**Kick-off: massage therapy robot**

We are to build a robot that massages the backs of prone patients. It is a six-axis collaborative arm on a wheeled cabinet, with a heated eight-electrode head. The customer is a chain of rehabilitation clinics short of therapists. It will own the machines and repair them with its own technicians. Plan for 200 a year at a works cost of €20,000 or less.

**Treatment.** The head presses and strokes with 20 to 80 N. Its tips are at 43 °C and must never pass 45 °C. It also gives red light and an isolated 250 kHz current, which must stay harmless if only one electrode touches. The cabinet stands against the side of a couch 700 mm wide. The skin is about 900 mm above the floor, and the treated area is 400 mm across and 550 mm along the spine. The cabinet must not be moved during a session.

**Arm.** Payload is 5 kg at the tool flange, and each axis turns at 180°/s. The flange follows ISO 9409-1-50-4-M6. The clinics' touch panel computer has a VESA 75 mount.

**Moving it.** One person wheels it between rooms through doors with 800 mm clear width. Mass is 120 kg at most.

**Safety.** IEC 60601-1 applies. It must not tip under a 150 N push at 1.5 m height or on a 10° slope, and its walls must take 250 N without danger. If the mains fails or someone presses stop, staff must still be able to lift the head off the patient.

**Supply.** 230 V, 800 W.

**Repair.** A technician must be able to change any joint's motor electronics on site without taking the arm apart. The clinics want to stock few kinds of joint spares.

Materials, processes and suppliers are open.

**Design reasoning**

**Reaching across the couch**

I start with the far corner of the back. With the plinth's front edge against the couch, the couch's middle is 350 mm away and the far side of the treated area 550 mm. The corner lies another 275 mm along the spine.

I choose two 400 mm links and a wrist that puts the flange 96.5 mm beyond axis 5, with a 150 mm side offset. Dead straight, that gives √(896.5² + 150²) = 909 mm from shoulder to flange.

The obvious base is an upright column. On the same frame it leaves the shoulder 206 mm further back, and the far corner then needs about 915 mm, more than the arm has. So I lean axis 1 forward by 45°. The shoulder comes to 1,216 mm above the floor and 115 mm behind the plinth's front edge, and the same corner needs about 710 mm. The elbow stays bent, which the force control needs.

The head sits 45° off axis 6 on a ball-shaped elbow, so the wrist lies beside the contact point and not straight above it.

**Standing still at 118 kg**

The 150 N push at 1.5 m is a moment of 225 N m. If the casters sat under the corners of a plain 410 mm wide base, their wheels could turn inward to 171 mm from the middle. Standing would then take 225/(9.81 × 0.171) = 134 kg, and the limit is 120. Ballast loses, and width wins. Four outriggers carry the casters at ±280 mm, so the wheels never come closer than 246 mm. The electrics on the right take 8 N m off. With the arm parked over the middle, (118 × 9.81 × 0.246 − 8)/1.5 = 184 N from the side tips it.

The base is a 20 mm steel plate of about 39 kg, which keeps the weight low. Four 40 × 40 × 4 mm posts, their rails and a sloping 12 mm arm plate are welded to it. I machine the foot's seat after welding, because welding pulls the plate.

**Six joints from three drives**

Six tailored drives would suit the loads best but fill the technicians' shelves. One size for all cannot work, because the large drive's 110 mm bearing does not go into a 78 mm wrist. I settle on three sizes, two axes each. Every drive is a cartridge with a frameless 48 V motor, a 100:1 strain wave reducer (101:1 here, as its circular spline drives the output), a crossed roller bearing, a brake, two encoders and its own driver board. It is built on the bench, slid into a bored seat and held by one ring of screws.

The loads, with arm masses still estimated:

- **Axis 2:** the stretched arm and head ask about 70 N m, and 5 kg at 0.91 m adds 45. That is 115 N m against 87 rated at full speed and 204 peak. The brake holds 2 × 101 = 202 N m.
- **Axis 1:** its 45° lean leaves 115 × sin 45° = 81 N m, against 87.
- **Axis 3:** about 52 N m, right at its rating of 52.
- **Axis 4:** 80 N at no more than 0.35 m is 28 N m, against 52.
- **Axis 5:** 80 N on a 95 mm lever gives 7.6 N m. Skin friction of 0.3 adds 24 N × 0.245 m = 5.9. The 13.5 N m exceeds the rated 10 and is just under the 14 that the reducer bears on average.
- **Axis 6:** 24 N at 106 mm is 2.5 N m, against 10.

The next larger drive does not fit the wrist, so the controller eases the stroke to keep axis 5 under 14 N m, and watches its winding's temperature.

The links are hollow bends. Milling cannot hollow them from one piece, and a steel die core cannot be drawn round the corner. Sand-cast A356 with a sand core does both, with cheap patterns at 200 a year. Walls are 4 mm for the casting's sake: the plain upper arm beside the shoulder sees 204 N m/23,300 mm³ = 8.8 MPa. The openings raise that locally, which a load test must show. Seats and sockets are bored after casting. The link caps are sintered nylon, which needs no tool.

For repair, the openings over drivers 1 to 4 are 75 mm wide and their boards 72 mm. Driver 6, at 57 mm, leaves through the wrist's 58 mm tail. The slim end of the forearm has room for only a 40 mm opening, so driver 5 can be unplugged there but comes out only with its drive.

**Wires inside, therapy outside**

The 48 V pair and the bus cable run from driver to driver through a tube in each hollow shaft. The tube turns with the output, so the fast motor shaft never rubs the wires, and it also carries the joint encoder's ring. At the wrist the tube has a 10 mm bore. With the patient's leads and the camera cable as well it would be about half full, too tight for cables that twist. So the leads and the camera cable go in a 21 mm hose outside the arm. It slides through three clips and draws up to 340 mm from a loop in the cabinet, and a 480 g weight takes the slack back. A collar stops it at the upper clip, so the weight does not pull on the head and disturb the force reading.

In the head, eight chromed brass electrodes sit in a polycarbonate face. A heated aluminium ring warms them through a thin insulating foil. At 0.64 K/W from ring to tips, 2 W into the skin at 43 °C needs 44.3 °C in the ring, and it is held no hotter. Each electrode has its own series capacitor, so one that touches alone gets about 0.09 A at most. Each also has its own temperature probe, and a relay cuts heat and current at 44.7 °C on any tip or on the ring, without the processor.

**A cabinet without steel moulds**

The cost aim decides the skin. An injection mould for a shell a metre tall might cost €80,000, or €80 per machine over five years, and there are several such shapes. I vacuum form the shells, plinth and cover in 3 mm ABS with 3° of draft, and laser cut the flat and singly curved panels.

Power supplies, computer, contactors, casters, fans, screen arm, force sensor and camera are bought. The motors add up to 1,480 W, so the controller shares out the power.

The frame is built first, then the wired tray and the shells. The arm is assembled and run on its foot at the bench, lowered through the cover and held by four M8 screws. Head, rear box and screen follow. In service the tray comes out through a side hatch.

When stop is pressed or the mains fails, a battery can free one brake at a time, chosen with a fixed knob, for as long as a guarded button is held. On axes 1 to 4 the motor is shorted meanwhile, so the link sinks slowly.

**Against the brief**

- **Volume:** met in the choice of processes; nothing needs a hard mould.
- **Cost:** not costed; a priced parts list must show €20,000 or less. Formed shells, sand castings and three drive sizes serve it.
- **Reach:** met on geometry for the far corner, about 710 of 909 mm. The near side, where the arm folds up, and the clearance to patient and couch are to be tested. Until then it is open whether the cabinet can stay put.
- **Force:** 80 N is met for short strokes, 13.5 N m against 36 peak. Held for long on dry skin it is to be tested: 13.5 N m is above axis 5's rating at full speed, but strokes are slow, the reducer bears 14 on average, and the motor holds 0.38 × 101 = 38 N m at standstill, less losses. The skin friction is a guess, and a little more of it would use up the reducer's margin.
- **Heat, light and current:** the 45 °C limit is not shown yet. Tips and ring are cut off at 44.7 °C, and with the probes' error of 0.2 K that is 44.9. The trip circuit's own error must fit in the last 0.1 K, or the setting must drop. A cut-out right at 45 °C, with the ring at 46, would miss it by up to 1 K. The rest is to be tested, above all how much warmth the skin draws: beyond 2 W the tips fall below 43 °C. Whether 0.09 A through one tip is harmless must be worked out.
- **Payload and speed:** missed together at full stretch, 115 against 87 N m. Axis 1 stays open until the arm is weighed, and the wider forearm end takes axis 3 past its 52. The controller slows the arm down there. Do the clinics accept that, or want a larger, heavier shoulder drive?
- **Flange and screen mount:** met, four M6 on a 50 mm circle and VESA holes 75 mm apart.
- **Door:** met, 676 mm over the plinth and about 760 with the caster pedals turned out, with the arm parked fore and aft. One person wheeling it is to be tested; the model has no handle yet.
- **Mass:** not shown yet. The estimate of 118 kg leaves only 2, and the wider forearm end adds weight. The first machine must be weighed, and any excess taken out above the base.
- **Push:** not shown yet: the closest sums pass by under a tenth on estimated masses. A weighing and a push test must confirm them, or the casters move out. With the arm parked it takes 184 N from the side, and 118 × 9.81 × 0.227/1.5 = 175 N toward the rear. Stretched sideways the arm would take 70 N m off the margin and leave about 138 N, which is a miss. So the arm is parked before anyone moves the machine, and the controller must keep it over the treated area, a limit not in the model yet. There the arm's 13 kg and 5 kg more, 0.275 m out, take 49 N m and leave (123 × 9.81 × 0.246 − 8 − 49)/1.5 = 160 N. Casters at ±270 mm would leave 152. Toward the couch, the other 105 kg stand 0.325 m behind the front wheels. The arm takes 70 N m and 5 kg over the far side 33, which leaves (105 × 9.81 × 0.325 − 70 − 33)/1.5 = 154 N.
- **Slope:** met. Even with the arm out sideways, the centre of mass could be 1,010 mm high before 10° tips it, and the 39 kg base keeps it below 850 mm, even with the other 79 kg at 1.2 m.
- **250 N on the walls:** the front wall bends about 3 mm of the 4.3 mm to the LEDs. On four posts the hatch would bend 14 mm or more and touch the cable loops 9 mm behind it. On its six posts it bends about 4 mm across and 2 along, 6 in all. The formed shells, roof and back door are to be tested.
- **IEC 60601-1 as a whole:** to be tested on the finished machine.
- **Supply:** missed in the peaks, 230 × 5.5 = 1,265 W for seconds against 800. The controller must share out less, or the clinics allow them; their answer is open.
- **Lifting the head off:** to be tested. Staff would have to keep a key at hand, so a fixed knob chooses the axis; the guarded button prevents a release by accident. Freed, axis 2 sinks toward the patient unless a hand carries 70/0.91 = 77 N at full stretch; if staff cannot, the arm needs a spring.
- **Repair:** met for five joints and missed for axis 5, where the wrist's eight screws come out first. The forearm's end must widen for a 58 mm opening like the wrist's. The dome round it, the cap's seat and the room beside the wrist have still to be worked out. Its weight takes axis 3 past its rating at full speed, so the arm must slow down at full stretch for that axis too.
- **Spares:** met with three drive sizes, though the output plates differ between some axes.

**Not yet fit to stand beside a patient**

The model that follows does not have the wider forearm end, a handle or the limit that keeps the arm over the treated area. It must not be released without them, nor before the tests above are passed.

design.py (build123d, millimetres) builds the pieces and their assembly, and ends with product, the parts list, where each made piece names the folder of its shop programs. Its other words: bodies: what moves as one, the first standing still; joins: how the copies of a body hold; joints: a tree, each at 0 in the pose drawn; holds_by: the pair that keeps a setting, or hand, or load; loose: taken away before the rest moves; couples: gears, screws, belts and cables; cables: drawn only; order: each copy with the way it comes from, and how far; show: about six seconds of the product at work; beside: lies by the product; carries: the load of its use; yearly: how many are made in a year; spec: the ratings, loads, sizes and flows of such a product; drives: what moves each axis; tools: tool points with their payload; unit: two parts of one bought reducer or screw. Part 1 of 4:

FILE: design.py
"""Massage therapy robot: a six-axis collaborative arm on a wheeled cabinet, with a heated eight-electrode head."""

import functools
import math
from dataclasses import dataclass

from build123d import *


# ---------------------------------------------------------------- axes
SHOULDER = (0, -278, 1216)  # where axes 1 and 2 cross
TILT = 45  # axis 1 stands square on the cabinet's slope
UPPER_ARM, FOREARM, WRIST_OFFSET = 400, 400, 150
ARM_SIDE = 114  # the upper arm runs this far beside axis 1
POSE = (-27, 18, 107, -77, -61, 19)  # each axis from its zero
LIMITS = (170, 135, 150, 170, 135, 170)  # each way from its zero
SPEED, RATIO = 180, 101

# ---------------------------------------------------------------- fits and fasteners
GAP, BREAK = 0.5, 0.5  # between two links; lead-in chamfer
EDGE_BREAK, SEAM_BREAK = 0.3, 0.2  # cut edges that a hand meets are drawn square, and tumbled or chamfered so much; the same round the links' caps
SLIP, BOND, PRESS = 0.04, 0.06, 0.03  # play of a spigot, play for adhesive, interference
K5, H7 = 0.01, 0.02  # over size of a ball bearing's journal and of its seat
CLEAR = {3: 3.4, 4: 4.5, 5: 5.5, 6: 6.6, 8: 9}
PITCH = {3: 0.5, 4: 0.7, 5: 0.8, 6: 1, 8: 1.25}
CAP_HEAD = {3: (5.5, 2.5), 4: (7, 3), 5: (8.5, 4), 6: (10, 5), 8: (13, 6)}  # ISO 4762: head, key
BUTTON_HEAD = {3: (5.7, 1.65, 2), 4: (7.6, 2.2, 2.5)}  # ISO 7380: head, height, key
SUNK_HEAD = {3: (6.72, 2), 4: (8.96, 2.5)}  # ISO 10642: head, key
COUNTERBORE = {3: 6, 4: 8, 6: 11}
CLINCH = {3: (4.2, 6.3, 1.5), 4: (5.4, 7.9, 2)}  # self-clinching nut: hole, body, height
DOWEL, PIN, PIN_L, PIN_PROUD = 6, 3, 8, 2.5  # the dowels of the links; the pins that clock the drives and the tool

# ---------------------------------------------------------------- joint drives
FLANGE_T, LIP, RIM_SPIGOT, END_TURNS, PILOT_L = 3, 2.5, 1.5, 4, 8
BRAKE_FLANGE, READER_GAP, READER_T, CARRIER_T, PAD_T, BOARD_T = 2.5, 9, 2, 4, 0.5, 1.6
POWER_DRIVER, WRIST_DRIVER = (72, 62), (57, 49)  # board, screw circle
DRIVER_BORE, LEAD_ANGLE, LEAD_SLOT, PLUG_WAY, PLUG_R = 13, 30, 6, (16, 9), 14
WAVE_ROOM, WAVE_PRESS, GUIDE_L, GUIDE_PRESS, DOWEL_DEPTH, DOWEL_ANGLE = 1, 0.2, 3, 0.08, 7, 22.5
SNAP_BUSH = (7, 14.4, 13.6)  # bore, flange, barb
DRIVER_PLUGS = {"in": (-PLUG_R, 0), "out": (PLUG_R, 0), "motor": (0, PLUG_R), "bus in": (-21.5, 1), "bus out": (21.5, 1), "brake": (11, -18), "encoder": (9, -10), "tool": (-20, -8.5)}
PIN_WINDOWS = ((0, 12), (90, 16), (180, 12))  # room under the plugs' pins: angle, length
LINK_BOLTS, RADIAL_BOLTS, ODD_BOLT, STUD_L, GROOVE = 8, 8, 1.5, 7, (2, 1.15)
TUBE_SCREW, TUBE_THREAD, KEY_WAY, CONE_TIP, CONE_SEAT = 6, 9, 3.5, 0.6, 2  # the cable tube's cone point screw M3: length, thread, hole for the key, tip, slot in the tube
TUBE_FLOAT, RING_GAP, READING_GAP = 1, 0.3, 0.5  # the cable tube is set within this each way; from its ring's shoulder to the guide bush; from both rings to their sensors


@dataclass(frozen=True)
class Drive:
    """One size of joint drive. Its z = 0 is the seat in the link, and +z points to the output."""

    size: int  # of the hat-type strain wave reducer, high-torque series
    ring: tuple  # crossed roller bearing: outside, raceway, bore, width
    fixed: tuple  # bolt circle, count, thread, screw length
    spline: tuple  # circular spline: outside, width; flexspline: outside, bore of its rim
    output: tuple  # bolt circle, screw length, metal under the heads, count
    plate: tuple  # output plate: outside, thickness; the link's bolt circle and thread
    motor: tuple  # stator outside, stack length, rotor outside, rotor bore
    case: tuple  # motor housing: pilot, body, standoff circle
    bearing: tuple  # ISO 15 number, bore, outside, width, inner ring's outside
    seal: tuple  # lip seal on the motor's side: outside, width
    nose: tuple  # lip seal on the output's side: bore, outside, width
    cord: tuple  # O-ring under the output plate: bore, cord
    tube: tuple  # cable tube: outside, wall; the motor shaft's bore
    brake: tuple  # outside, length, N m
    rating: tuple  # motor watts; rated and peak N m at the joint; N m that the motor holds for good at standstill
    grams: tuple  # reducer, stator, rotor, brake
    driver: tuple

    rim_z = 2 * FLANGE_T
    ring_z = 3 * FLANGE_T
    heads_z = property(lambda s: s.ring_z + s.ring[3])
    spline_z = property(lambda s: s.heads_z + 0.5)
    plate_z = property(lambda s: s.spline_z + s.spline[1])
    out_z = property(lambda s: s.plate_z + s.plate[1])
    front_z = property(lambda s: FLANGE_T - s.bearing[3])
    stack_z = property(lambda s: s.front_z - 1 - END_TURNS - s.motor[1])
    wall_z = property(lambda s: s.stack_z - END_TURNS - 1)
    rear_wall = property(lambda s: max(s.bearing[3] + WAVE_ROOM + 2, 9))
    back_z = property(lambda s: s.wall_z - s.rear_wall)
    brake_z = property(lambda s: s.back_z - s.brake[1])
    reader_z = property(lambda s: s.brake_z - READER_GAP)
    carrier_z = property(lambda s: s.reader_z - READER_T - CARRIER_T)
    driver_z = property(lambda s: s.carrier_z - PAD_T)
    tail = property(lambda s: s.bearing[1] - 1)
    lead_r = property(lambda s: s.motor[0] / 2 - 3.5)
    standoff = property(lambda s: round(s.back_z - BRAKE_FLANGE - s.reader_z))
    tube_z = property(lambda s: s.out_z - 2 - TUBE_FLOAT)
    tube_l = property(lambda s: s.tube_z - s.reader_z + 1)


LARGE = Drive(25, (110, 92, 68, 21), (102, 12, 4, 40), (85, 10, 63.5, 88), (77, 25, 7.5, 16), (90, 12, 52, 6), (76, 26, 44, 28), (92, 84, 75), (6805, 25, 37, 7, 28.8),
              (32, 4), (22, 28, 4), (67, 1), (16, 1, 19), (66, 13.5, 2), (400, 87, 204, 2), (1310, 430, 150, 240), POWER_DRIVER)
MEDIUM = Drive(20, (90, 76, 54, 18.5), (84, 12, 3, 35), (70, 7.5, 51, 72), (62, 20, 6.5, 16), (74, 12, 44, 5), (60, 18, 35, 23), (76, 68, 60), (6804, 20, 32, 7, 23.8),
               (26, 4), (18, 24, 3), (54, 1), (14, 1, 16), (52, 11.5, 1), (240, 52, 107, 0.85), (810, 210, 70, 130), POWER_DRIVER)
SMALL = Drive(14, (70, 56, 38, 15), (64, 8, 3, 35), (50, 6.5, 35.6, 52), (44, 16, 4, 8), (55, 10, 44, 4), (50, 13, 29, 19), (58, 56, 48), (6803, 17, 26, 5, 19.9),
              (23, 3), (15, 21, 3), (37.5, 0.8), (12, 1, 13), (42, 11.5, 0.3), (100, 10, 36, 0.38), (410, 120, 40, 80), WRIST_DRIVER)
SIZES = (LARGE, LARGE, MEDIUM, MEDIUM, SMALL, SMALL)
SINK = (24, 4, 4, 27.5, 20, 27.5)  # how far each drive's seat lies inside its link
RADIAL = {20: (4, 20), 14: (3, 16)}  # thread and length of the screws round a sleeve

# ---------------------------------------------------------------- links
WALL, STOCK, LAND, WEB, LEDGE, PILOT_DEPTH, WEB_BORE = 4, 2, 10, 7, 6, 4, 24
SHOULDER_D, SHOULDER_SEAM, SHOULDER_DROP, COLUMN = 118, 61, 66, 256
ELBOW_D, ELBOW_NECK, ELBOW_SEAM, ELBOW_DROP, ROLL_D, ROLL_SEAM = 106, 104, 56, 60, 98, 180
UPPER_D, UPPER_DROP = (92, 78), (76, 70)  # at the shoulder and at the elbow
FORE_D, FORE_DROP, FORE_COLLAR = 68, 50, 26
HUB_D, HUB_SEAM, HUB_KNEE = 76, 88, 44
WRIST_D, WRIST_MOUTH, WRIST_TAIL, WRIST_END, TAIL_BORE, TAIL_PCD = 78, 77.5, 78, 116, 58, 66
LENS_L, LENS_ANGLE = 6, 120
SEAM_D = (SHOULDER_D, SHOULDER_D, ELBOW_D, ROLL_D, HUB_D, WRIST_D)
ZERO_MARK = (2.5, 1.2, 4)  # a two-pin gauge enters a hole on each side of the seam when the axis stands at zero: diameter, depth, from the seam
ZERO_ANGLES = ((-90, -90), (90, -90), (90, -90), (-90, 90), (90, 90), (-90, -135))  # about each drive, on its link and on the link that it turns
FULL = {"housing": 8, "upper arm": 4.5, "dome": 4.5}  # how square the outside of a bend is: 2 is round
CAPS = {"Shoulder cap": (93, 75, 34), "Column cap": (93, 75, 34), "Elbow cap": (82, 75, 29), "Lower arm cap": (84, 64, 17), "Upper arm cap": (74, 56, 14), "Forearm cap": (56, 40, 13)}  # outside, opening, seat
# The long caps open on drivers 1 and 4: the ends along the link, the radius at the upper end, the window's upper end, the screws
LONG_CAPS = {"Column cap": ((-148, -96), 12, -99.5, ((-122, -42), (-122, 42))), "Elbow cap": ((-80, 47), 39, -42, ((42.5, 0), (-34, -32), (-34, 32)))}
CAP_CORNER, CAP_BOW, CAP_NECK, CAP_STOCK = 12, (1.5, 200), 50, 3  # corner radius; the ends bow out for the core's draft: rise, radius; between opening and window; round the core
CAP_ANGLES, CAP_SEAM, CAP_GRIP, CAP_BOSS, CABLE_NOTCH = (0, 135, 225), 0.3, 4, 13, 14
FOOT_D, FOOT_T, FOOT_PCD, FOOT_WEB, FOOT_PILOT, FOOT_SEAT = 160, 12, 140, 8, (70, 3), 0.5
CLIPS = {"Lower hose clip": (-298, 7, 68, -18), "Upper hose clip": (-96, 7, 66, -28), "Forearm hose clip": (13.5, 14, 68, 285)}  # place along the link, width, eye from the axis, angle
HOSE_D, BAND_T, EYE_T, EYE_BORE, CLIP_STALK = 21, 1.5, 2, 23, 8
CLIP_EARS, EAR_L = (3, 1.5, 8.5), 6  # under the screw's head, slit, round its thread
HOSE_COLLAR = (27, 12)

# ---------------------------------------------------------------- tool
COLLAR_D, COLLAR_Z = 76, 40
ISO_BOSS, ISO_RECESS, ISO_PCD = (63, 6.5), (31.5, 6.2), 50  # ISO 9409-1-50-4-M6
SENSOR_D, SENSOR_L, SENSOR_PCD, SENSOR_PILOT, SENSOR_PIN = 70, 16, 46, 20, 15.5
BALL_D, BALL_Z, BEND, BALL_GRIP, BODY_PCD, BODY_PILOT = 62, 22, 45, 6, 38, 16
BODY_D, BODY_Z, BODY_TOP, BODY_BORE, PORT_Z = 84, (16, 52), 5, 68, 31  # from the ball's centre, toward the skin
BODY_ROOM, SOCKET_PCD, SOCKET_GRIP = 54, 60, 2.5
KEY, CONTACT_R, PATIENT_CONTACT = (5, 7, 15), 8, (-16.5, 0)  # the key (diameter, length, from the axis) is longer than the lock ring's thread
HOSE_ANGLE, CAMERA_ANGLE, CAMERA_BOX, CAMERA_SCREWS = 145, 45, (28, 48, 40), 12
LOCK_D, LOCK_Z, LOCK_THREAD = 88, (46, 57.5), (80, 1)
NECK_D, NECK_FLANGE, NECK_BORE, NECK_PCD = 66, (76, 3), 46, 56
HEAD_D, HEAD_Z, HEAD_WALL, HEAD_BORE = (104, 102, 97, 84), (84, 104, 106, 132), 3, 77
DECK_Z, FACE_D, FACE_Z, FACE_PCD, HEAD_BOARD_D = 86, 80, (124, 136), 66, 40
ELECTRODES, ELECTRODE_PCD, ELECTRODE_D, ELECTRODE_L, SHANK_D, SHANK_L = 8, 60, 12, 14, 10, FACE_Z[1] - FACE_Z[0] + 0.2
SPREADER, HEATER_T, FACE_SINK, PROBE_WELL, HEAD_POSTS, HEAD_RISE = (75, 46, 2), 0.4, (7.5, 3.5), (2.5, 22), 14, 10
FOIL_T, SPREADER_HOLE, PROBE_THREAD, CUT_OUT, CUT_OUT_AT, BALLAST_PLUG = 0.3, 4.5, 10, (7, 4.5, 2.5), (32.5, -22.5), (31, 157.5)  # the last two: radius, angle

# ---------------------------------------------------------------- cabinet
HALF_WIDTH, STRIP = 185, 97  # the side shells leave a strip of twice this between them
FRONT, REAR, KNEE_Z, PEAK_Y, EAVE_Z = -180, 205, 934, 36, 1066
SHELL, DRAFT, SHELL_EDGE, SHELL_CORNER = 3, 3, 18, 30
STOP_AT, STOP_HOLE, GLAND_AT, GLAND_HOLE, GLAND_L = (72, 997), 22.5, (-153, 2), 25, 28
BUTTON_AT = {"reset": (130, 997), "release": (-115, 875), "choose axis": (-55, 875)}  # on the right shell: reset by the screen, the brake release by the arm
GUARD, KNOB_STEP = (34, 26, 17), 45  # the collar round the release button: outside, bore, height
HOSE_ANCHOR_Z, HOSE_LOOP_Z, ANCHOR_EYE = 780, 400, (-22, 12)  # the hose's spare loop hangs inside the left shell
HOSE_WEIGHT, WEIGHT_AT = (42, 70), (-140, 150, 480)  # on the loop's rising leg, where it can sink 190 and rise 350
COVER_RISE, COVER_KNEE, COVER_BEVEL, COVER_BLEND, COVER_DRAW, COLUMN_HOLE = 20, 70, 13, 10, 115, 122
COVER_OUTLINE = ((0, -153, 230), (107, -128, 58), (149, 0, 400), (163, 260, 75))  # across, up from the knee, corner radius
INSERT_OUTLINE = ((123, -85, 25), (131, 116, 52))
POST_D, COVER_BOSS, INSERT_BOSSES = 16, (35, -98), {1: ((35, 90), (85, 35)), -1: ((85, -35), (60, -72))}
CELLS = ((-74, 772, 30, 20), (-40, 740, 90, 26), (17, 755, 100, 17), (53, 764, 110, 14), (58, 723, 30, 20), (5, 718, 15, 24), (45, 678, 0, 29), (-75, 731, 15, 17), (-65, 690, 0, 15), (-18, 678, 40, 17))  # x, z, turn, arm
CELL_ROWS, CELL_PITCH, CELL_SLOT, PANEL_T, PANEL_TOP = 3, 135, 2.4, 2, 862
DIFFUSER_T, RIB_Z, RIB_X, RIB_W = 5, (232, 798), 82, 20
LAMP_SIZE, LAMP_Z, LAMP_HOLES, LAMP_RISE = (140, 390), 590, (130, 300), 5

# ---------------------------------------------------------------- frame and base
CASTER_H, CASTER_WHEEL, CASTER_LEAD, CASTER_HOLES, CASTER_X, CASTER_Y = 125, (100, 30), 34, (52, 44), 280, (-335, 285)
BASE_T, OUTRIGGER, BASE_BLEND, PLINTH_LAP = 20, (65, 50, 45), 24, 13  # outrigger: reach each way from the corner, neck, radius of its pad
PLINTH_H, PLINTH_EDGE, PLINTH_HOLES, WELD_ROOM = 26, 10, (280, 220), 7  # the plinth's window clears the posts' a3 fillets, whose legs are 4.2
DECK = CASTER_H + BASE_T
FLOOR = DECK + SHELL
TUBE, TUBE_WALL, TUBE_CORNER, VENT = 40, 4, 5, 4
POST_X, POST_Y, RAIL_Z, CROSS_Z = 75, (-140, 165), 1020, 875
PLATE_T, PLATE_V = 12, (-140, 105)
DOOR_LUGS, SHELF_LUG, SEAM_Z, DOOR_TOP = (200, 620), 700, 1000, 655
LUG_Z, LUG, LUG_PITCH, LUG_X = ((200, 830), (*DOOR_LUGS, SHELF_LUG, SEAM_Z)), (17, 56), 20, (60, 130)
MAST_D, MAST_AT, MAST_TOP, MAST_PIN, DIMPLE = 25, (-72, 92), 1133, (19.9, 26), (5.1, 2, 12)  # the set screw's dimple: diameter, depth, height
TRAY_T, TRAY_SIZE, TRAY_HOLES, HATCH_CORNER = 2, (321, 550), (260, 515, 770), 8  # the middle posts keep a pressed hatch off the cables
# units on the tray: centre (y, z), size (y, z, x), holes (y, z)
UNITS = {"Drive supply": ((12, 325), (218, 105, 63), (150, 60)), "Logic supply": ((12, 450), (199, 98, 38), (150, 60)), "Controller": ((-35, 580), (150, 110, 50), (120, 80))}
CLAMP_AT, CLAMP, CLAMP_HOLES, UNIT_FOOT = (112, 580), (40, 110, 20), (0, 96), 4
BREAKER_AT, BREAKER, BATTERY_AT, BATTERY, BATTERY_HOLES = (70, 580), (24, 110, 45), (0, -35), (100, 150, 45), (0, 136)
CONTACTOR_AT, CONTACTOR, SAFETY_AT, SAFETY_SIZE = ((-88, 705), (-33, 705)), (45, 70, 56), (75, 705), (130, 100)
EARTH_AT, DOOR_EARTH_AT, HATCH_EARTH_AT, FRAME_EARTH_AT = (-100, 256), (0, 180), (60, 256), (-20, 70)
SAFETY_PLUGS = {"supply": (-45, -41), "controller": (-21, -41), "therapy": (8, -41), "loads": (35, -41), "contactor 1": (-43, 41), "contactor 2": (-24, 41), "stop": (-6, 41), "reset": (12, 41), "arm": (46, 8), "battery": (45, 41), "release": (44, 22)}
THERAPY_PLUGS = {"supply": (-20, -46), "hose": (28, -46), "remote": (-20, 46), "pad": (-70, 24), "electrodes": (-70, -24)}
LAMP_PLUG, HEAD_PLUGS = (43, 150), {"coupling": (0, 12), "heater": (0, -12), "right probes": (14, 0), "left probes": (-14, 0)}
FAN, FAN_HOLES, FAN_Z, INLET_Z, INLET, GROMMET = (80, 25), 71.5, (350, 590), 230, (30, 52, 40), (34, 26)
DOOR_GROMMET_Z, CAP_GROMMET, CAP_TUCK = 800, (0, 140), 14

# ---------------------------------------------------------------- therapy box and screen
BOX_AT, BOX, BOX_CORNER, BOX_EDGE, CHEEK = (0, 402, 848), (390, 356, 205), 18, 12, 30
HOOD_T, HOOD_PLAY, CHASSIS_T, CHASSIS_BEND, HOOD_SCREW = 1.5, 4.5, 2, 10, (110, (-72, -24))
CHEEK_SCREWS, CHEEK_VENT = ((130, 42), (130, -66)), (130, (46, 56, 66, 76))
SHELF_T, SHELF_W, SHELF_END, SHELF_HOLES = 6, 184, 530, (130, 180)
THERAPY_SIZE, BOARD_EDGE, LEAD_SOCKETS, LEAD_SOCKET_HOLE = (160, 110), 6, {"remote": (148, 60), "pad": (-148, 60)}, {"remote": 12.5, "pad": 22.5}
PAD_NOSE = (16, 6.5)  # the return pad's flat plug: too wide for the remote's 9 mm socket, and its socket too narrow for that plug
POCKET, POCKET_DROP, POCKET_TAB = (190, 44, 44), 100, 6
SCREEN_AT, SCREEN, SCREEN_BACK, VESA, WIDE_VESA = (0, 250, 1152), (372, 236, 44), (324, 192, 22), 75, 100
HANK = (178, 118, 6)  # a 3 m lead wound up in the pocket: first turn, last turn, turns
KNUCKLE = (5, 160, 1172)


# ================================================================ sketches and features that many pieces share
ON, UNDER = (Align.CENTER, Align.CENTER, Align.MIN), (Align.CENTER, Align.CENTER, Align.MAX)
CUT, KEEP = Mode.SUBTRACT, Mode.INTERSECT


def polar(r, angle):
    return r * math.cos(math.radians(angle)), r * math.sin(math.radians(angle))


def circle(pcd, count, start=0):
    return [polar(pcd / 2, start + 360 * k / count) for k in range(count)]


def corners(w, h, at=(0, 0)):
    return sorted({(at[0] + i * w / 2, at[1] + j * h / 2) for i in (-1, 1) for j in (-1, 1)})


def outline(*points):
    """A flat face through (x, y) or (x, y, corner radius)."""
    face = Face(Wire.make_polygon([p[:2] for p in points]))
    for x, y, r in (p for p in points if len(p) > 2):
        face = face.fillet_2d(r, [face.vertices().sort_by_distance((x, y, 0))[0]])
    return face if face.normal_at().Z > 0 else -face


def section(*points):
    """Half the section of a round piece through (diameter, z), with a chamfer as third size, or a radius as fourth."""
    flat = []
    for before, p, after in zip(points[-1:] + points[:-1], points, points[1:] + points[:1]):
        a, b, c = (Vector(q[0] / 2, q[1]) for q in (before, p, after))
        flat += [(v.X, v.Y) for v in (b + (n - b).normalized() * p[2] for n in (a, c))] if len(p) == 3 else [(b.X, b.Y, *p[3:])]
    return Plane.XZ * outline(*flat)


def ring(outside, bore, z0, z1):
    return section((bore, z0), (outside, z0), (outside, z1), (bore, z1))


def turned(*points):
    return Solid.revolve(section(*points), 360, Axis.Z)


def drill(d, depth, places, z=0, frame=Location(), sink=0):
    """Holes that go down from z at these places of the frame; sink is the diameter of a 90 degree countersink."""
    mouth = [(sink + 2, z + 1), (d, z - (sink - d) / 2)] if sink else [(d, z)]
    hole = turned((0, mouth[0][1]), *mouth, (d, z - depth), (0, z - depth))
    add([frame * Pos(*p) * hole for p in places], mode=CUT)


def drill_up(d, depth, places, z=0, frame=Location(), sink=0):
    drill(d, depth, [(x, -y) for x, y in places], -z, frame * Rot(180, 0, 0), sink)


def radial(d, z, angle):
    """A frame on a round face, with its z pointing outward."""
    return Rot(0, 0, angle) * Pos(d / 2, 0, z) * Rot(0, 90, 0)


def lead_slot(r):
    """The open slot through which the motor, brake and encoder leads reach the driver."""
    tip = r - LEAD_SLOT / 2 + 0.5
    return Rot(0, 0, LEAD_ANGLE) * outline((tip, -LEAD_SLOT / 2, 2.5), (60, -LEAD_SLOT / 2), (60, LEAD_SLOT / 2), (tip, LEAD_SLOT / 2, 2.5))


def rounded(w, h, r):
    return outline((-w / 2, -h / 2, r), (w / 2, -h / 2, r), (w / 2, h / 2, r), (-w / 2, h / 2, r))


def inset(face, by):
    return Face(face.outer_wire().offset_2d(-by)) if by else face


def tub(rim, depth, edge, wall=0):
    """The drafted body of a formed shell on its rim, along +z; with wall, the room inside it."""
    with BuildPart() as part:
        extrude(inset(rim, wall), depth - wall, dir=(0, 0, 1), taper=DRAFT)
        fillet(part.faces().sort_by(Axis.Z)[-1].edges(), edge - wall)
    return part.part


def strip(points, t, radius):
    """The section of a bent sheet whose outside runs clockwise through the points."""
    v = [Vector(*p) for p in points]
    normals = [(b - a).normalized().rotate(Axis.Z, -90) for a, b in zip(v, v[1:])]
    inner = [p + (m + n) * (t / (1 + m.dot(n))) for p, m, n in zip(v, normals[:1] + normals, normals + normals[-1:])]
    side = lambda ps, r: [(p.X, p.Y, r) if 0 < k < len(ps) - 1 else (p.X, p.Y) for k, p in enumerate(ps)]
    return outline(*side(v, radius + t), *side(inner, radius)[::-1])


# ================================================================ standard parts
def make_cap_screw(d, length):
    head, key = CAP_HEAD[d]
    with BuildPart() as part:
        revolve(section((0, -length), (d, -length, 0.12 * d), (d, 0), (head, 0), (head, d, 0.1 * d), (0, d)), Axis.Z)
        with BuildSketch(Plane.XY.offset(d)):
            RegularPolygon(key / 2, 6, major_radius=False)
        extrude(amount=-0.55 * d, mode=CUT)
    return part.part


def make_button_screw(d, length):
    head, high, key = BUTTON_HEAD[d]
    with BuildPart() as part:
        revolve(section((0, -length), (d, -length, 0.12 * d), (d, 0), (head, 0), (head, 0.15 * high), (0.85 * head, 0.5 * high), (1.25 * key, high), (0, high)), Axis.Z)
        with BuildSketch(Plane.XY.offset(high)):
            RegularPolygon(key / 2, 6, major_radius=False)
        extrude(amount=-0.6 * high, mode=CUT)
    return part.part


def make_sunk_screw(d, length):
    head, key = SUNK_HEAD[d]
    with BuildPart() as part:
        revolve(section((0, -length), (d, -length, 0.1 * d), (d, (d - head) / 2), (head, 0), (0, 0)), Axis.Z)
        with BuildSketch():
            RegularPolygon(key / 2, 6, major_radius=False)
        extrude(amount=-0.44 * d, mode=CUT)
    return part.part


def make_tapping_screw(length):
    with BuildPart() as part:
        revolve(section((0, -length), (0.6, -length), (2.9, 2.3 - length), (2.9, 0), (5.5, 0), (5.5, 1.4), (3.6, 2.4), (0, 2.4)), Axis.Z)
    return part.part


def make_dowel(d, length):
    with BuildPart() as part:
        revolve(section((0, 0), (d, 0, 0.1 * d), (d, length, 0.1 * d), (0, length)), Axis.Z)
    return part.part


def make_set_screw(d, length, tip):
    with BuildPart() as part:
        revolve(section((0, -length), (d, -length, (d - tip) / 2), (d, 0), (0, 0)), Axis.Z)
    return part.part


def make_lock_nut():
    with BuildPart() as part:
        with BuildSketch():
            RegularPolygon(3.5, 6, major_radius=False)
        extrude(amount=3.2)
        revolve(section((0, 3.2), (6.6, 3.2), (6.6, 5, 0.5), (0, 5)), Axis.Z)
        drill(4, 5, [(0, 0)], 5)
    return part.part


def make_clinch_nut(d):
    shank, body, high = CLINCH[d]
    with BuildPart() as part:
        revolve(section((d, -0.9), (shank, -0.9), (shank, 0), (body, 0), (body, high), (d, high)), Axis.Z)
    return part.part


def make_clinch_stud():
    with BuildPart() as part:
        revolve(section((0, 0), (4, 0), (4, 10, 0.48), (0, 10)), Axis.Z)
    return part.part


def make_ring(outside, bore, length):
    """A washer, a sleeve or an insert."""
    with BuildPart() as part:
        revolve(ring(outside, bore, *sorted((0, length))), Axis.Z)
    return part.part


def make_toothed_washer():
    with BuildPart() as part:
        with BuildSketch():
            Circle(4)
            Circle(2.15, mode=CUT)
            with PolarLocations(4, 8):
                Rectangle(1.8, 1, mode=CUT)
        extrude(amount=0.5)
    return part.part


def make_standoff(d, length, stud):
    """Hexagon spacer, male at -z and female at +z."""
    with BuildPart() as part:
        with BuildSketch():
            RegularPolygon(d - 0.5, 6, major_radius=False, rotation=30)
        extrude(amount=length)
        Cylinder(d / 2, stud, align=UNDER)
        drill(d, min(length - 1, 8), [(0, 0)], length)
    return part.part


def make_o_ring(bore, cord):
    with BuildPart() as part:
        Torus((bore + cord) / 2, cord / 2)
    return part.part


def make_grommet(t):
    hole, bore = GROMMET
    with BuildPart() as part:
        revolve(section((bore, -3), (hole + 3, -3, 1), (hole + 3, 0), (hole, 0), (hole, t), (hole + 3, t), (hole + 3, t + 3, 1), (bore, t + 3)), Axis.Z)
    return part.part


def make_snap_bush():
    """Split: it closes on the trunk once the plugs are through, and keeps the twist from their contacts."""
    bore, flange, barb = SNAP_BUSH
    with BuildPart() as part:
        revolve(section((bore, -1), (DRIVER_BORE - 0.4, -1), (barb, 0), (DRIVER_BORE - 0.1, 0), (DRIVER_BORE - 0.1, BOARD_T), (flange, BOARD_T), (flange, BOARD_T + 0.8), (bore, BOARD_T + 0.8, 0.6)), Axis.Z)
    return part.part


# ================================================================ joint drives: the pieces that are made
def fixed_holes(s):
    return circle(s.fixed[0], s.fixed[1], 180 / s.fixed[1])


def seat_pin(s):
    return [(s.fixed[0] / 2, 0)]


def output_holes(s):
    return circle(s.output[0], s.output[3], 180 / s.output[3])


def link_holes(s):
    return circle(s.plate[2], LINK_BOLTS)


def link_dowel(s):
    return [polar(s.plate[2] / 2, DOWEL_ANGLE)]


def standoff_holes(s):
    return circle(s.case[2], 3)


def driver_holes(driver):
    return circle(driver[1], 3, 30)


def plug_way(s):
    """The slot in the motor housing's back that the motor's plug goes through."""
    return Rot(0, 0, LEAD_ANGLE) * Pos(s.motor[0] / 2 - 6, 0, s.back_z) * Rot(0, 0, 90)


RADIAL_ANGLES = [360 * k / RADIAL_BOLTS for k in range(RADIAL_BOLTS)]
STANDOFF_DEPTH = 5.5


def make_motor_housing(s):
    """Holds the stator and the rear bearing, which floats on a wave spring, and carries the brake on its back."""
    pilot, body, stator, seat = s.case[0] - SLIP, s.case[1], s.motor[0] + BOND, s.bearing[2] + H7
    floor, shoulder = s.wall_z - s.bearing[3] - WAVE_ROOM, s.seal[0]
    with BuildPart() as part:
        revolve(section((stator, FLANGE_T, BREAK), (s.ring[0], FLANGE_T, BREAK), (s.ring[0], 0, BREAK), (pilot, 0), (pilot, -PILOT_L, BREAK), (body, -PILOT_L), (body, s.back_z, BREAK),
                        (shoulder, s.back_z), (shoulder, floor), (seat, floor), (seat, s.wall_z, BREAK), (s.motor[0] - 2, s.wall_z), (s.motor[0] - 2, s.stack_z), (stator, s.stack_z)), Axis.Z)
        drill(CLEAR[s.fixed[2]], FLANGE_T, fixed_holes(s), FLANGE_T)
        drill_up(3, STANDOFF_DEPTH + 1.5, standoff_holes(s), s.back_z)
        drill(PIN + 0.05, FLANGE_T, seat_pin(s), FLANGE_T)
        with BuildSketch(Plane(plug_way(s))):
            SlotOverall(*PLUG_WAY)
        extrude(amount=s.rear_wall, mode=CUT)
    return part.part


def groove_d(s):
    return s.spline[3] + 2 * GROOVE[0]


def make_bearing_plate(s):
    """Closes the motor toward the reducer: front bearing, lip seal and O-ring."""
    spigot, rim, seat, top = s.motor[0], s.spline[3] - SLIP, s.bearing[2] + H7, s.rim_z + RIM_SPIGOT
    with BuildPart() as part:
        revolve(section((seat, s.front_z, BREAK), (spigot, s.front_z, BREAK), (spigot, FLANGE_T), (s.ring[0], FLANGE_T, BREAK), (s.ring[0], s.rim_z, BREAK), (rim, s.rim_z), (rim, top, BREAK),
                        (s.seal[0], top, BREAK), (s.seal[0], FLANGE_T), (seat, FLANGE_T)), Axis.Z)
        revolve(ring(groove_d(s) + GROOVE[0], groove_d(s) - GROOVE[0], s.rim_z - GROOVE[1], s.rim_z), Axis.Z, mode=CUT)
        drill(CLEAR[s.fixed[2]], FLANGE_T, fixed_holes(s), s.rim_z)
    return part.part


def shaft_steps(s):
    """The motor shaft from its tail to its nose: diameter, from z, to z."""
    stops = (s.brake_z - 3.5, s.wall_z - s.bearing[3] - 0.5, s.wall_z, s.stack_z + s.motor[1] + 1, s.front_z - 1.5, s.front_z, s.spline_z - 2, s.plate_z - 1, s.plate_z + s.nose[2] - 0.5)
    tail, journal, rotor = s.tail + PRESS, s.bearing[1] + K5, s.motor[3] - BOND
    return list(zip((tail, journal, rotor, s.motor[3] + 3, rotor, journal, tail, s.nose[0]), stops, stops[1:]))


def make_motor_shaft(s):
    steps = shaft_steps(s)
    points = [p for d, z0, z1 in steps for p in ((d, z0), (d, z1))]
    for k in (0, 4, -1):
        points[k] += (0.3,)
    for k, inward in ((2, BREAK), (-5, -BREAK), (-3, -BREAK)):
        points[k] = (points[k][0], points[k][1] + inward)
    with BuildPart() as part:
        revolve(section((s.tube[2], steps[0][1]), *points, (s.tube[2], steps[-1][2])), Axis.Z)
    return part.part


def radial_z(s, angle):
    """One screw is out of line with the others, so that the link goes on one way only."""
    return s.out_z - s.plate[1] / 2 + 0.5 - ODD_BOLT * (angle == 0)


def plate_bore(s):
    """The steps in an output plate for the cable tube and the lip seal."""
    tube, seal, floor, end = s.tube[0] + BOND, s.nose[1], s.plate_z + s.nose[2], s.tube_z + TUBE_FLOAT
    return (s.tube[0] - 2 * s.tube[1], end), (tube, end), (tube, floor, BREAK), (seal, floor), (seal, s.plate_z, BREAK)


def tube_screw_angle(s):
    return 112.5 if s.output[3] > RADIAL_BOLTS else 180


def tube_screw(s, out):
    """On the line of the cable tube's set screw, so far outside the tube."""
    angle = tube_screw_angle(s)
    return radial(s.tube[0] + 2 * out, radial_z(s, angle), angle)


def cut_tube_screw(s, d, key_way=KEY_WAY):
    out = (d - s.tube[0]) / 2
    drill(3, out + 1, [(0, 0)], frame=tube_screw(s, out))
    if key_way:
        drill(key_way, out - TUBE_THREAD, [(0, 0)], frame=tube_screw(s, out))


def make_output_plate(s, sleeve=False):
    """Bolted to the circular spline. The next link bolts to its face, or slides over it and is screwed all round."""
    outside, lip, way = s.plate[0] - SLIP, s.spline[0] + SLIP, s.tube[0] - 2 * s.tube[1]
    with BuildPart() as part:
        revolve(section((lip, s.plate_z - LIP, BREAK), (outside, s.plate_z - LIP), (outside, s.out_z, BREAK), (way, s.out_z, 0, 1.5), *plate_bore(s), (lip, s.plate_z)), Axis.Z)
        cut_tube_screw(s, s.plate[0], KEY_WAY * (tube_screw_angle(s) not in RADIAL_ANGLES))
        drill(CLEAR[s.fixed[2]], s.plate[1], output_holes(s), s.out_z)
        drill(COUNTERBORE[s.fixed[2]], s.plate[1] - s.output[2], output_holes(s), s.out_z)
        if sleeve:
            for angle in RADIAL_ANGLES:
                drill(RADIAL[s.size][0], 3 * RADIAL[s.size][0], [(0, 0)], frame=radial(s.plate[0], radial_z(s, angle), angle))
        else:
            drill(s.plate[3], s.plate[1], link_holes(s), s.out_z)
            drill(DOWEL, DOWEL_DEPTH + 0.5, link_dowel(s), s.out_z)
    return part.part


def tube_slot_depth(s):
    return s.tube_z - radial_z(s, tube_screw_angle(s)) + CONE_SEAT / 2 + TUBE_FLOAT


def make_cable_tube(s):
    """Turns with the output: guards the cable inside the motor shaft and carries the output encoder's ring.
    It is pushed back until the ring's shoulder meets the guide bush, and drawn forward by RING_GAP on a dial; a cone point then wedges in its slot, and drives it without play."""
    d, bore = s.tube[0], s.tube[0] - 2 * s.tube[1]
    with BuildPart() as part:
        revolve(section((bore, -s.tube_l), (d, -s.tube_l, 0.3), (d, 0, 0.3), (bore, 0)), Axis.Z)
        with PolarLocations(d / 2, 1, tube_screw_angle(s)):
            Box(4 * s.tube[1], CONE_SEAT, tube_slot_depth(s), align=UNDER, mode=CUT)
    return part.part


def pin_windows():
    return [Rot(0, 0, angle) * Pos(PLUG_R - 0.5, 0) * rounded(5.4, length, 1) for angle, length in PIN_WINDOWS]


def make_driver_carrier(s):
    """Heat sink and seat of the driver board; a bush in its middle guides the cable tube."""
    with BuildPart() as part:
        with BuildSketch():
            Circle(max(s.case[2] / 2 + 4.5, s.driver[0] / 2))
            Circle(s.tube[0] / 2 + 1, mode=CUT)
            add(Rot(0, 0, -2 * LEAD_ANGLE) * lead_slot(s.lead_r), mode=CUT)
            add(pin_windows(), mode=CUT)
        extrude(amount=CARRIER_T)
        drill(CLEAR[3], CARRIER_T, standoff_holes(s), CARRIER_T, sink=SUNK_HEAD[3][0])
        drill(3, CARRIER_T, driver_holes(s.driver), CARRIER_T)
    return part.part


def make_driver_disc(s, t):
    with BuildPart() as part:
        with BuildSketch():
            Circle(s.driver[0] / 2)
            Circle(DRIVER_BORE / 2, mode=CUT)
            add(Rot(0, 0, -2 * LEAD_ANGLE) * lead_slot(s.lead_r), mode=CUT)
        extrude(amount=t)
        drill(3.2, t, driver_holes(s.driver), t)
    return part.part


def make_thermal_pad(s):
    with BuildPart() as part:
        add(make_driver_disc(s, PAD_T))
        drill(SNAP_BUSH[2] + 1, PAD_T, [(0, 0)], PAD_T)
        for window in pin_windows():
            extrude(window, PAD_T, mode=CUT)
    return part.part


def make_driver_board(s):
    """The board of size 20 also serves size 25."""
    return make_driver_disc(s, BOARD_T)


# ================================================================ joint drives: the units that are bought
def make_flexspline(s):
    cup, rim, end = s.spline[2], s.spline[3], s.plate_z - 0.5
    with BuildPart() as part:
        revolve(section((rim, s.rim_z), (s.ring[0], s.rim_z), (s.ring[0], s.ring_z), (cup, s.ring_z), (cup, end), (cup - 1.2, end), (cup - 1.2, s.ring_z - 0.6), (rim, s.ring_z - 0.6)), Axis.Z)
        drill(CLEAR[s.fixed[2]], FLANGE_T, fixed_holes(s), s.ring_z)
    return part.part


def raceway(s, play):
    mid, d = s.ring_z + s.ring[3] / 2, s.ring[1] + play
    return (d, mid - 2), (d + 4, mid), (d, mid + 2)


def make_roller_outer(s):
    d = s.ring[1] + 0.06
    with BuildPart() as part:
        revolve(section((s.ring[0], s.heads_z), (s.ring[0], s.ring_z), (d, s.ring_z), *raceway(s, 0.06), (d, s.heads_z)), Axis.Z)
        drill(CLEAR[s.fixed[2]], s.ring[3], fixed_holes(s), s.heads_z)
    return part.part


ROLLER_THREAD = 10


def make_roller_inner(s):
    with BuildPart() as part:
        revolve(section((s.ring[2], s.spline_z), (s.ring[2], s.ring_z + 1), (s.ring[1], s.ring_z + 1), *raceway(s, 0), (s.ring[1], s.spline_z)), Axis.Z)
        drill(s.fixed[2], ROLLER_THREAD, output_holes(s), s.spline_z)
    return part.part


def cord_depth(s):
    return 0.78 * s.cord[1]


def make_circular_spline(s):
    bore, cord = s.cord
    with BuildPart() as part:
        revolve(ring(s.spline[0], s.spline[2] + 0.4, s.spline_z, s.plate_z), Axis.Z)
        revolve(ring(bore + 2.35 * cord, bore - 0.35 * cord, s.plate_z - cord_depth(s), s.plate_z), Axis.Z, mode=CUT)
        drill(CLEAR[s.fixed[2]], s.spline[1], output_holes(s), s.plate_z)
    return part.part


def make_wave_generator(s):
    """The cam with its flexible ball bearing."""
    d, z0, z1 = s.spline[2] - 1.4, s.spline_z, s.plate_z - 1
    with BuildPart() as part:
        revolve(section((s.tail, z0 - 2), (s.tail + 6, z0 - 2), (s.tail + 6, z0), (d, z0, BREAK), (d, z1, BREAK), (s.tail, z1)), Axis.Z)
        revolve(ring(d - 2.5, d - 8, z1 - 1, z1), Axis.Z, mode=CUT)
    return part.part


def make_stator(s):
    outside, bore, z0, z1 = s.motor[0], s.motor[2] + 1, s.stack_z, s.stack_z + s.motor[1]
    with BuildPart() as part:
        revolve(ring(outside, bore, z0, z1), Axis.Z)
        revolve(section((bore + 3, z0 - END_TURNS, 1), (outside - 4, z0 - END_TURNS, 1), (outside - 4, z1 + END_TURNS, 1), (bore + 3, z1 + END_TURNS, 1)), Axis.Z)
    return part.part


def make_rotor(s):
    with BuildPart() as part:
        revolve(ring(s.motor[2], s.motor[3], s.stack_z - 1, s.stack_z + s.motor[1] + 1), Axis.Z)
    return part.part


def make_bearing_ring(s, outer):
    _, bore, outside, width, inner = s.bearing
    d, mid = inner + 0.1 * outer, width / 2
    groove = (d, width), (d, mid + 1), (d + 2.4, mid), (d, mid - 1), (d, 0)  # the row of balls is drawn as a ridge on the inner ring
    with BuildPart() as part:
        revolve(section((outside, 0, 0.3), (outside, width, 0.3), *groove) if outer else section((bore, 0), (bore, width), *groove), Axis.Z)
    return part.part


def make_lip_seal(bore, outside, width):
    with BuildPart() as part:
        revolve(section((bore + 1.5, -width), (outside, -width), (outside, 0), (outside - 2, 0), (outside - 2, 1 - width), (bore + 3, 1 - width), (bore + 1.6, 0), (bore, 0), (bore, -0.6)), Axis.Z)
    return part.part


def make_wave_spring(s):
    """Preloads both motor bearings; its waves are drawn as a plain ring."""
    return make_ring(s.bearing[2] - 0.5, s.bearing[2] - 5, WAVE_ROOM + WAVE_PRESS)


def make_guide_bush(s):
    """As delivered: its bore closes by the interference when it is pressed in."""
    return make_ring(s.tube[0] + 2 + GUIDE_PRESS, s.tube[0] + SLIP + GUIDE_PRESS, GUIDE_L)


def make_brake(s):
    """Spring-applied brake: flange, armature and coil."""
    disc, flange = 2 * s.lead_r - 8, s.back_z - BRAKE_FLANGE
    with BuildPart() as part:
        revolve(section((s.tail + 7, s.back_z), (s.case[1], s.back_z), (s.case[1], flange), (s.brake[0], flange), (s.brake[0], s.brake_z, BREAK), (s.tail + 7, s.brake_z),
                        (s.tail + 7, flange - 2.2), (disc + 1, flange - 2.2), (disc + 1, flange), (s.tail + 7, flange)), Axis.Z)
        drill(CLEAR[3], BRAKE_FLANGE, standoff_holes(s), s.back_z)
        extrude(Pos(0, 0, s.brake_z) * lead_slot(s.lead_r), s.brake[1], mode=CUT)
    return part.part


def make_brake_disc(s):
    """Pressed on until its hub meets the rear bearing's inner ring."""
    flange = s.back_z - BRAKE_FLANGE
    with BuildPart() as part:
        revolve(ring(s.tail + 6, s.tail, s.back_z - 9, s.back_z - 1), Axis.Z)
        revolve(ring(s.bearing[4], s.bearing[1] + 0.2, s.back_z - 1, s.wall_z - s.bearing[3]), Axis.Z)
        revolve(ring(2 * s.lead_r - 8, s.tail + 4, flange - 2.1, flange - 0.1), Axis.Z)
    return part.part


def make_motor_encoder_ring(s):
    """Slides on the shaft, and is bonded while a gauge across the three standoffs holds it at its distance from the reader's seat."""
    z, d = s.brake_z, s.tail + PRESS + BOND
    with BuildPart() as part:
        revolve(section((d, z + 1.5, 0.3), (d + 5, z + 1.5), (d + 5, z - 1), (d + 16, z - 1), (d + 16, z - 8), (d + 7, z - 8), (d + 7, z - 4), (d, z - 4)), Axis.Z)
    return part.part


def make_output_encoder_ring(s):
    """Its hub caps the cable tube and runs in the guide bush, which centres it on the reader. Its shoulder meets the bush before its face can reach the sensor."""
    z, d, bore, seat, bush = s.brake_z, s.tube[0], s.tube[0] - 2 * s.tube[1], s.tube_z - s.tube_l, s.reader_z - READER_T
    with BuildPart() as part:
        revolve(section((d + BOND, z - 5), (s.tail + 5, z - 5), (s.tail + 5, z - 8), (d + 2, z - 8), (d + 2, bush + RING_GAP), (d, bush + RING_GAP), (d, bush - GUIDE_L, 0.3), (bore, bush - GUIDE_L), (bore, seat), (d + BOND, seat)), Axis.Z)
    return part.part


def make_encoder_reader(s):
    with BuildPart() as part:
        revolve(ring(s.case[1], s.tube[0] + 3, s.reader_z - READER_T, s.reader_z), Axis.Z)
        with Locations((-s.tail / 2 - 5.75, 0, s.reader_z), (0, -s.tail / 2 - 1.25, s.reader_z)):
            Box(3, 3, 1 - READING_GAP, align=ON)
        drill(CLEAR[3], READER_T, standoff_holes(s), s.reader_z)
        extrude(Pos(0, 0, s.reader_z - READER_T) * lead_slot(s.lead_r), READER_T, mode=CUT)
    return part.part


# ================================================================ links: each comes up the z axis and bends toward -x
def oval(inner, outer, half):
    a, b = Vector(inner[0], 0, inner[1]), Vector(outer[0], 0, outer[1])
    major = (b - a).length / 2
    plane = Plane((a + b) / 2, x_dir=a - b, z_dir=(a - b).cross(Vector(0, 1, 0)))
    return Wire([Edge.make_ellipse(major, min(half, major), plane, t, t + 120) for t in (0, 120, 240)])


def bend(tube_d, hub_d, drop, reach, full, wall):
    """A loft that fans round the corner, from the tube at z = -drop to the hub at x = -reach."""
    tube, hub, ovals = tube_d / 2 - wall, hub_d / 2 - wall, []
    for k in range(17):
        c, s = map(abs, polar(1, 90 * k / 16))
        norm = (c**full + s**full) ** (1 / full)
        inner = ((reach - tube) * c - reach, (drop - hub) * s - drop)
        outer = ((reach + tube) * c / norm - reach, (drop + hub) * s / norm - drop)
        ovals.append(oval(inner, outer, hub + (tube - hub) * c**5))
    return Solid.make_loft(ovals)


def limb(wall, *rows):
    """A round body through (diameter, z)."""
    return turned((0, rows[0][1]), *[(d - 2 * wall, z) for d, z in rows], (0, rows[-1][1]))


FLIP, TO_HUB, TO_CAP = Rot(180, 0, 0), Rot(0, -90, 0), Rot(0, 90, 0) * Rot(0, 0, 180)
LOWER_END = Pos(0, 0, -UPPER_ARM) * FLIP
UPPER_REACH = (ARM_SIDE - SHOULDER_SEAM - GAP, ARM_SIDE - ELBOW_SEAM - GAP)
FORE_END = ROLL_SEAM + GAP - FOREARM
STUB_END = WRIST_OFFSET - HUB_SEAM - GAP

# where each drive sits in the link that houses it, and where the next link meets it
SEAT = (Pos(0, 0, SINK[0] - COLUMN) * FLIP, TO_HUB * Pos(0, 0, SHOULDER_SEAM - SINK[1]), TO_HUB * Pos(0, 0, ELBOW_SEAM - SINK[2]),
        Pos(0, 0, SINK[3] - ROLL_SEAM) * FLIP, TO_HUB * Pos(0, 0, HUB_SEAM - SINK[4]), Pos(0, 0, WRIST_MOUTH - SINK[5]))
MEET = {1: LOWER_END * TO_HUB * Pos(0, 0, UPPER_REACH[0] + GAP + SINK[1]) * FLIP, 2: TO_HUB * Pos(0, 0, UPPER_REACH[1] + GAP + SINK[2]) * FLIP,
        3: Pos(0, 0, FORE_END - GAP - SINK[3]), 4: TO_HUB * Pos(0, 0, STUB_END + GAP + SINK[4]) * FLIP}
CAP_FRAME = {name: (LOWER_END if name == "Lower arm cap" else Location()) * TO_CAP for name in CAPS}


@functools.cache
def shoulder_skin(wall=0):
    return bend(SHOULDER_D, SHOULDER_D, SHOULDER_DROP, SHOULDER_SEAM, FULL["housing"], wall) + limb(wall, (SHOULDER_D, -COLUMN), (SHOULDER_D, -SHOULDER_DROP))


@functools.cache
def upper_arm_skin(wall=0):
    tube = limb(wall, (UPPER_D[0], UPPER_DROP[0] - UPPER_ARM), (UPPER_D[1], -UPPER_DROP[1]))
    lower = LOWER_END * bend(UPPER_D[0], SHOULDER_D, UPPER_DROP[0], UPPER_REACH[0], FULL["upper arm"], wall)
    return tube + lower + bend(UPPER_D[1], ELBOW_D, UPPER_DROP[1], UPPER_REACH[1], FULL["upper arm"], wall)


@functools.cache
def elbow_skin(wall=0):
    return bend(ELBOW_NECK, ELBOW_D, ELBOW_DROP, ELBOW_SEAM, FULL["housing"], wall) + limb(wall, (ROLL_D, -ROLL_SEAM), (ELBOW_NECK, -ELBOW_DROP))

@functools.cache
def forearm_skin(wall=0):
    tube = limb(wall, (ROLL_D, FORE_END), (ROLL_D, FORE_END + FORE_COLLAR), (FORE_D, -FORE_DROP))
    return tube + bend(FORE_D, HUB_D, FORE_DROP, HUB_KNEE, FULL["dome"], wall) + TO_HUB * limb(wall, (HUB_D, HUB_KNEE), (HUB_D, HUB_SEAM))


@functools.cache
def wrist_skin(wall=0):
    return limb(wall, (WRIST_D, -WRIST_TAIL), (WRIST_D, WRIST_MOUTH)) + TO_HUB * Rot(0, 0, 180) * limb(wall, (HUB_D, 0), (HUB_D, STUB_END))


def seat_land(axis, d):
    """The cast ring, with its stock, from which a drive's seat is bored."""
    s, top = SIZES[axis], SINK[axis] + 1
    pilot, mouth = s.case[0] - 2 * STOCK, s.ring[0] - 1.5 * STOCK
    return SEAT[axis] * turned((pilot, -LAND), (d - 2, -LAND), (d - 2, top), (mouth, top), (mouth, STOCK), (pilot, STOCK))


def seat_bore(axis):
    s, top = SIZES[axis], SINK[axis]
    return [(s.ring[0] + 0.6, top), (s.ring[0] + 0.6, 0), (s.case[0], 0), (s.case[0], -LAND)]


def socket_bore(axis):
    """The steps inside the link that a drive's output plate goes into, from its mouth inward."""
    s = SIZES[axis]
    heads, clear = s.heads_z + s.fixed[2] + 1, s.ring[0] + 1
    steps = [(clear, SINK[axis] + GAP), (clear, heads)]
    if axis > 2:
        return steps + [(s.plate[0], heads), (s.plate[0], s.out_z)]
    return steps + [(s.plate[0] + 4, heads), (s.plate[0] + 4, s.out_z - PILOT_DEPTH), (s.plate[0], s.out_z - PILOT_DEPTH), (s.plate[0], s.out_z)]


def socket_land(axis, d):
    s, mouth = SIZES[axis], SINK[axis] - 1
    (clear, _), (_, heads) = socket_bore(axis)[:2]
    way, back = (s.plate[0] - 12, s.out_z + WALL) if axis > 2 else (WEB_BORE, s.out_z + WEB)
    steps = [(clear - 2 * STOCK, mouth), (clear - 2 * STOCK, heads - STOCK), (s.plate[0] - 2 * STOCK, heads - STOCK), (s.plate[0] - 2 * STOCK, s.out_z - STOCK), (way, s.out_z - STOCK)]
    pad = [(way, back)] if axis > 2 else [(way, back + STOCK), (s.plate[2] + 10, back + STOCK), (s.plate[2] + 10, back)]
    return MEET[axis] * turned(*steps, *pad, (d + 4, back), (d + 4, mouth))


def stepped(steps):
    """The room that a stepped bore takes, with a lead-in at each step."""
    way = math.copysign(1, steps[-1][1] - steps[0][1])
    points = [p for k, (d, z) in enumerate(steps) for p in ([(d, z)] if k % 2 else [(d + 2 * BREAK, z), (d, z + way * BREAK)])]
    return turned((0, steps[0][1]), *points, (0, steps[-1][1]))


def cap_holes(name):
    if name in LONG_CAPS:
        return list(LONG_CAPS[name][3])
    return [polar((CAPS[name][0] + CAPS[name][1]) / 4, angle) for angle in CAP_ANGLES]


def cable_notch():
    return Solid.make_box(60, CABLE_NOTCH, 90, Plane((-60, -CABLE_NOTCH / 2, -5)))


def long_outline(name, more=0):
    (low, high), crown, _, _ = LONG_CAPS[name]
    (rise, bow), half, low, high = CAP_BOW, CAPS[name][0] / 2 + more, low - more, high + more
    return outline((low, -half, CAP_CORNER + more), (high, -half, crown + more), *[(high + rise, 0, bow)] * (crown == CAP_CORNER), (high, half, crown + more), (low, half, CAP_CORNER + more), (low - rise, 0, bow))


def prism(face, z0, z1):
    return Solid.extrude(Pos(0, 0, z0) * face, (0, 0, z1 - z0))


def cap_block(name, more, z0, z1):
    """A cap's outline, larger by more all round, as a solid."""
    d = CAPS[name][0] + 2 * more
    return prism(long_outline(name, more), z0, z1) if name in LONG_CAPS else limb(0, (d, z0), (d, z1))


def drive_way(name, top, z):
    """A channel as wide as a long cap's opening, from top down the link."""
    half = CAPS[name][1] / 2
    return prism(outline((-COLUMN, -half), (top, -half), (top, half), (-COLUMN, half)), z, 75)


def cap_land(name):
    """The ledge that a cap is screwed to, broken where the cable or the drive passes."""
    land = cap_block(name, WALL, CAPS[name][2] - LEDGE, 70)
    if name in LONG_CAPS:
        return CAP_FRAME[name] * (land - drive_way(name, -ELBOW_DROP, 0))
    return CAP_FRAME[name] * (land - cable_notch())


def cap_way(name):
    """The cored opening under a cap. At shoulder and elbow two fingers reach the drivers' plugs through it, and the boards come out by it."""
    outside, opening, seat = CAPS[name]
    z0, z1 = seat - LEDGE - 1, seat + STOCK
    if name not in LONG_CAPS:
        return CAP_FRAME[name] * limb(0, (opening, z0), (opening, z1), (outside - 2 * STOCK, z1), (outside - 2 * STOCK, 75))
    (low, high), _, top, _ = LONG_CAPS[name]
    low += CAP_STOCK + 0.5
    ways = [prism(Pos((low + top) / 2, 0) * rounded(top - low, opening, CAP_CORNER - 3), z0, z1)]
    if high > 0:
        ways += [limb(0, (opening, z0), (opening, z1)), prism(Pos(top, 0) * rounded(CAP_NECK, CAP_NECK, 3), z0, z1)]
    return CAP_FRAME[name] * (cap_block(name, -CAP_STOCK, z1, 75) + ways)


@functools.cache
def room(link):
    """What the core leaves hollow in a link."""
    skin, lands, caps = {
        "shoulder": (shoulder_skin, [seat_land(0, SHOULDER_D), seat_land(1, SHOULDER_D)], ["Shoulder cap", "Column cap"]),
        "upper arm": (upper_arm_skin, [socket_land(1, SHOULDER_D), socket_land(2, ELBOW_D)], ["Lower arm cap", "Upper arm cap"]),
        "elbow": (elbow_skin, [seat_land(2, ELBOW_D), seat_land(3, ROLL_D + 2)], ["Elbow cap"]),
        "forearm": (forearm_skin, [socket_land(3, ROLL_D), seat_land(4, HUB_D)], ["Forearm cap"]),
        "wrist": (wrist_skin, [socket_land(4, HUB_D - 6), seat_land(5, WRIST_D), Solid.revolve(ring(WRIST_D, TAIL_BORE, -WRIST_TAIL - 1, LAND - WRIST_TAIL), 360, Axis.Z)], []),
    }[link]
    with BuildPart() as part:
        add(skin(WALL))
        for land in lands + [cap_land(name) for name in caps]:
            add(land, mode=CUT)
        for name in caps:
            add(cap_way(name))
    return part.part


def zero_mark(axis, turned_link=False):
    """In the drive's frame."""
    z = SINK[axis] + (GAP + ZERO_MARK[2] if turned_link else -ZERO_MARK[2])
    return radial(COLLAR_D if turned_link and axis == 5 else SEAM_D[axis], z, ZERO_ANGLES[axis][turned_link])


def cut_mark(frame):
    drill(ZERO_MARK[0], ZERO_MARK[1] + 1, [(0, 0)], 1, frame)


def cut_seat(axis):
    add(SEAT[axis] * stepped(seat_bore(axis)), mode=CUT)
    drill(SIZES[axis].fixed[2], LAND, fixed_holes(SIZES[axis]), frame=SEAT[axis])
    drill(PIN, LAND, seat_pin(SIZES[axis]), frame=SEAT[axis])
    cut_mark(SEAT[axis] * zero_mark(axis))


def cut_socket(axis, d=0):
    s = SIZES[axis]
    add(MEET[axis] * stepped(socket_bore(axis)), mode=CUT)
    cut_mark(MEET[axis] * zero_mark(axis, True))
    if axis > 2:
        thread = RADIAL[s.size][0]
        for angle in RADIAL_ANGLES:
            drill(CLEAR[thread], (d - s.plate[0]) / 2 + 1, [(0, 0)], frame=MEET[axis] * radial(d, radial_z(s, angle), angle), sink=SUNK_HEAD[thread][0] + 0.6)
    else:
        drill(s.plate[2] + 12, STOCK + 0.5, [(0, 0)], s.out_z + WEB + STOCK + 0.5, MEET[axis])
        drill(CLEAR[s.plate[3]], WEB, link_holes(s), s.out_z + WEB, MEET[axis])
        drill(DOWEL + 0.05, WEB, link_dowel(s), s.out_z + WEB, MEET[axis])


def cut_cap_seat(name):
    seat = CAPS[name][2]
    add(CAP_FRAME[name] * cap_block(name, 0, seat, 75), mode=CUT)
    drill(3, LEDGE, cap_holes(name), seat, CAP_FRAME[name])


def make_shoulder_housing():
    with BuildPart() as part:
        add(shoulder_skin())
        add(room("shoulder"), mode=CUT)
        cut_seat(0)
        cut_seat(1)
        cut_cap_seat("Shoulder cap")
        cut_cap_seat("Column cap")
    return part.part


def make_upper_arm():
    with BuildPart() as part:
        add(upper_arm_skin())
        add(room("upper arm"), mode=CUT)
        cut_socket(1)
        cut_socket(2)
        cut_cap_seat("Lower arm cap")
        cut_cap_seat("Upper arm cap")
    return part.part


def make_elbow_housing():
    with BuildPart() as part:
        add(elbow_skin())
        add(room("elbow"), mode=CUT)
        cut_seat(2)
        cut_seat(3)
        cut_cap_seat("Elbow cap")
    return part.part


def make_forearm():
    with BuildPart() as part:
        add(forearm_skin())
        add(room("forearm"), mode=CUT)
        cut_socket(3, ROLL_D)
        cut_seat(4)
        cut_cap_seat("Forearm cap")
    return part.part


TAIL_HOLES = circle(TAIL_PCD, 2)


def make_wrist_housing():
    with BuildPart() as part:
        add(wrist_skin())
        add(room("wrist"), mode=CUT)
        cut_socket(4, HUB_D)
        cut_seat(5)
        drill_up(3, LAND, TAIL_HOLES, -WRIST_TAIL)
    return part.part


CAP_SKIN = {"Shoulder cap": shoulder_skin, "Column cap": shoulder_skin, "Elbow cap": elbow_skin, "Lower arm cap": upper_arm_skin, "Upper arm cap": upper_arm_skin, "Forearm cap": forearm_skin}
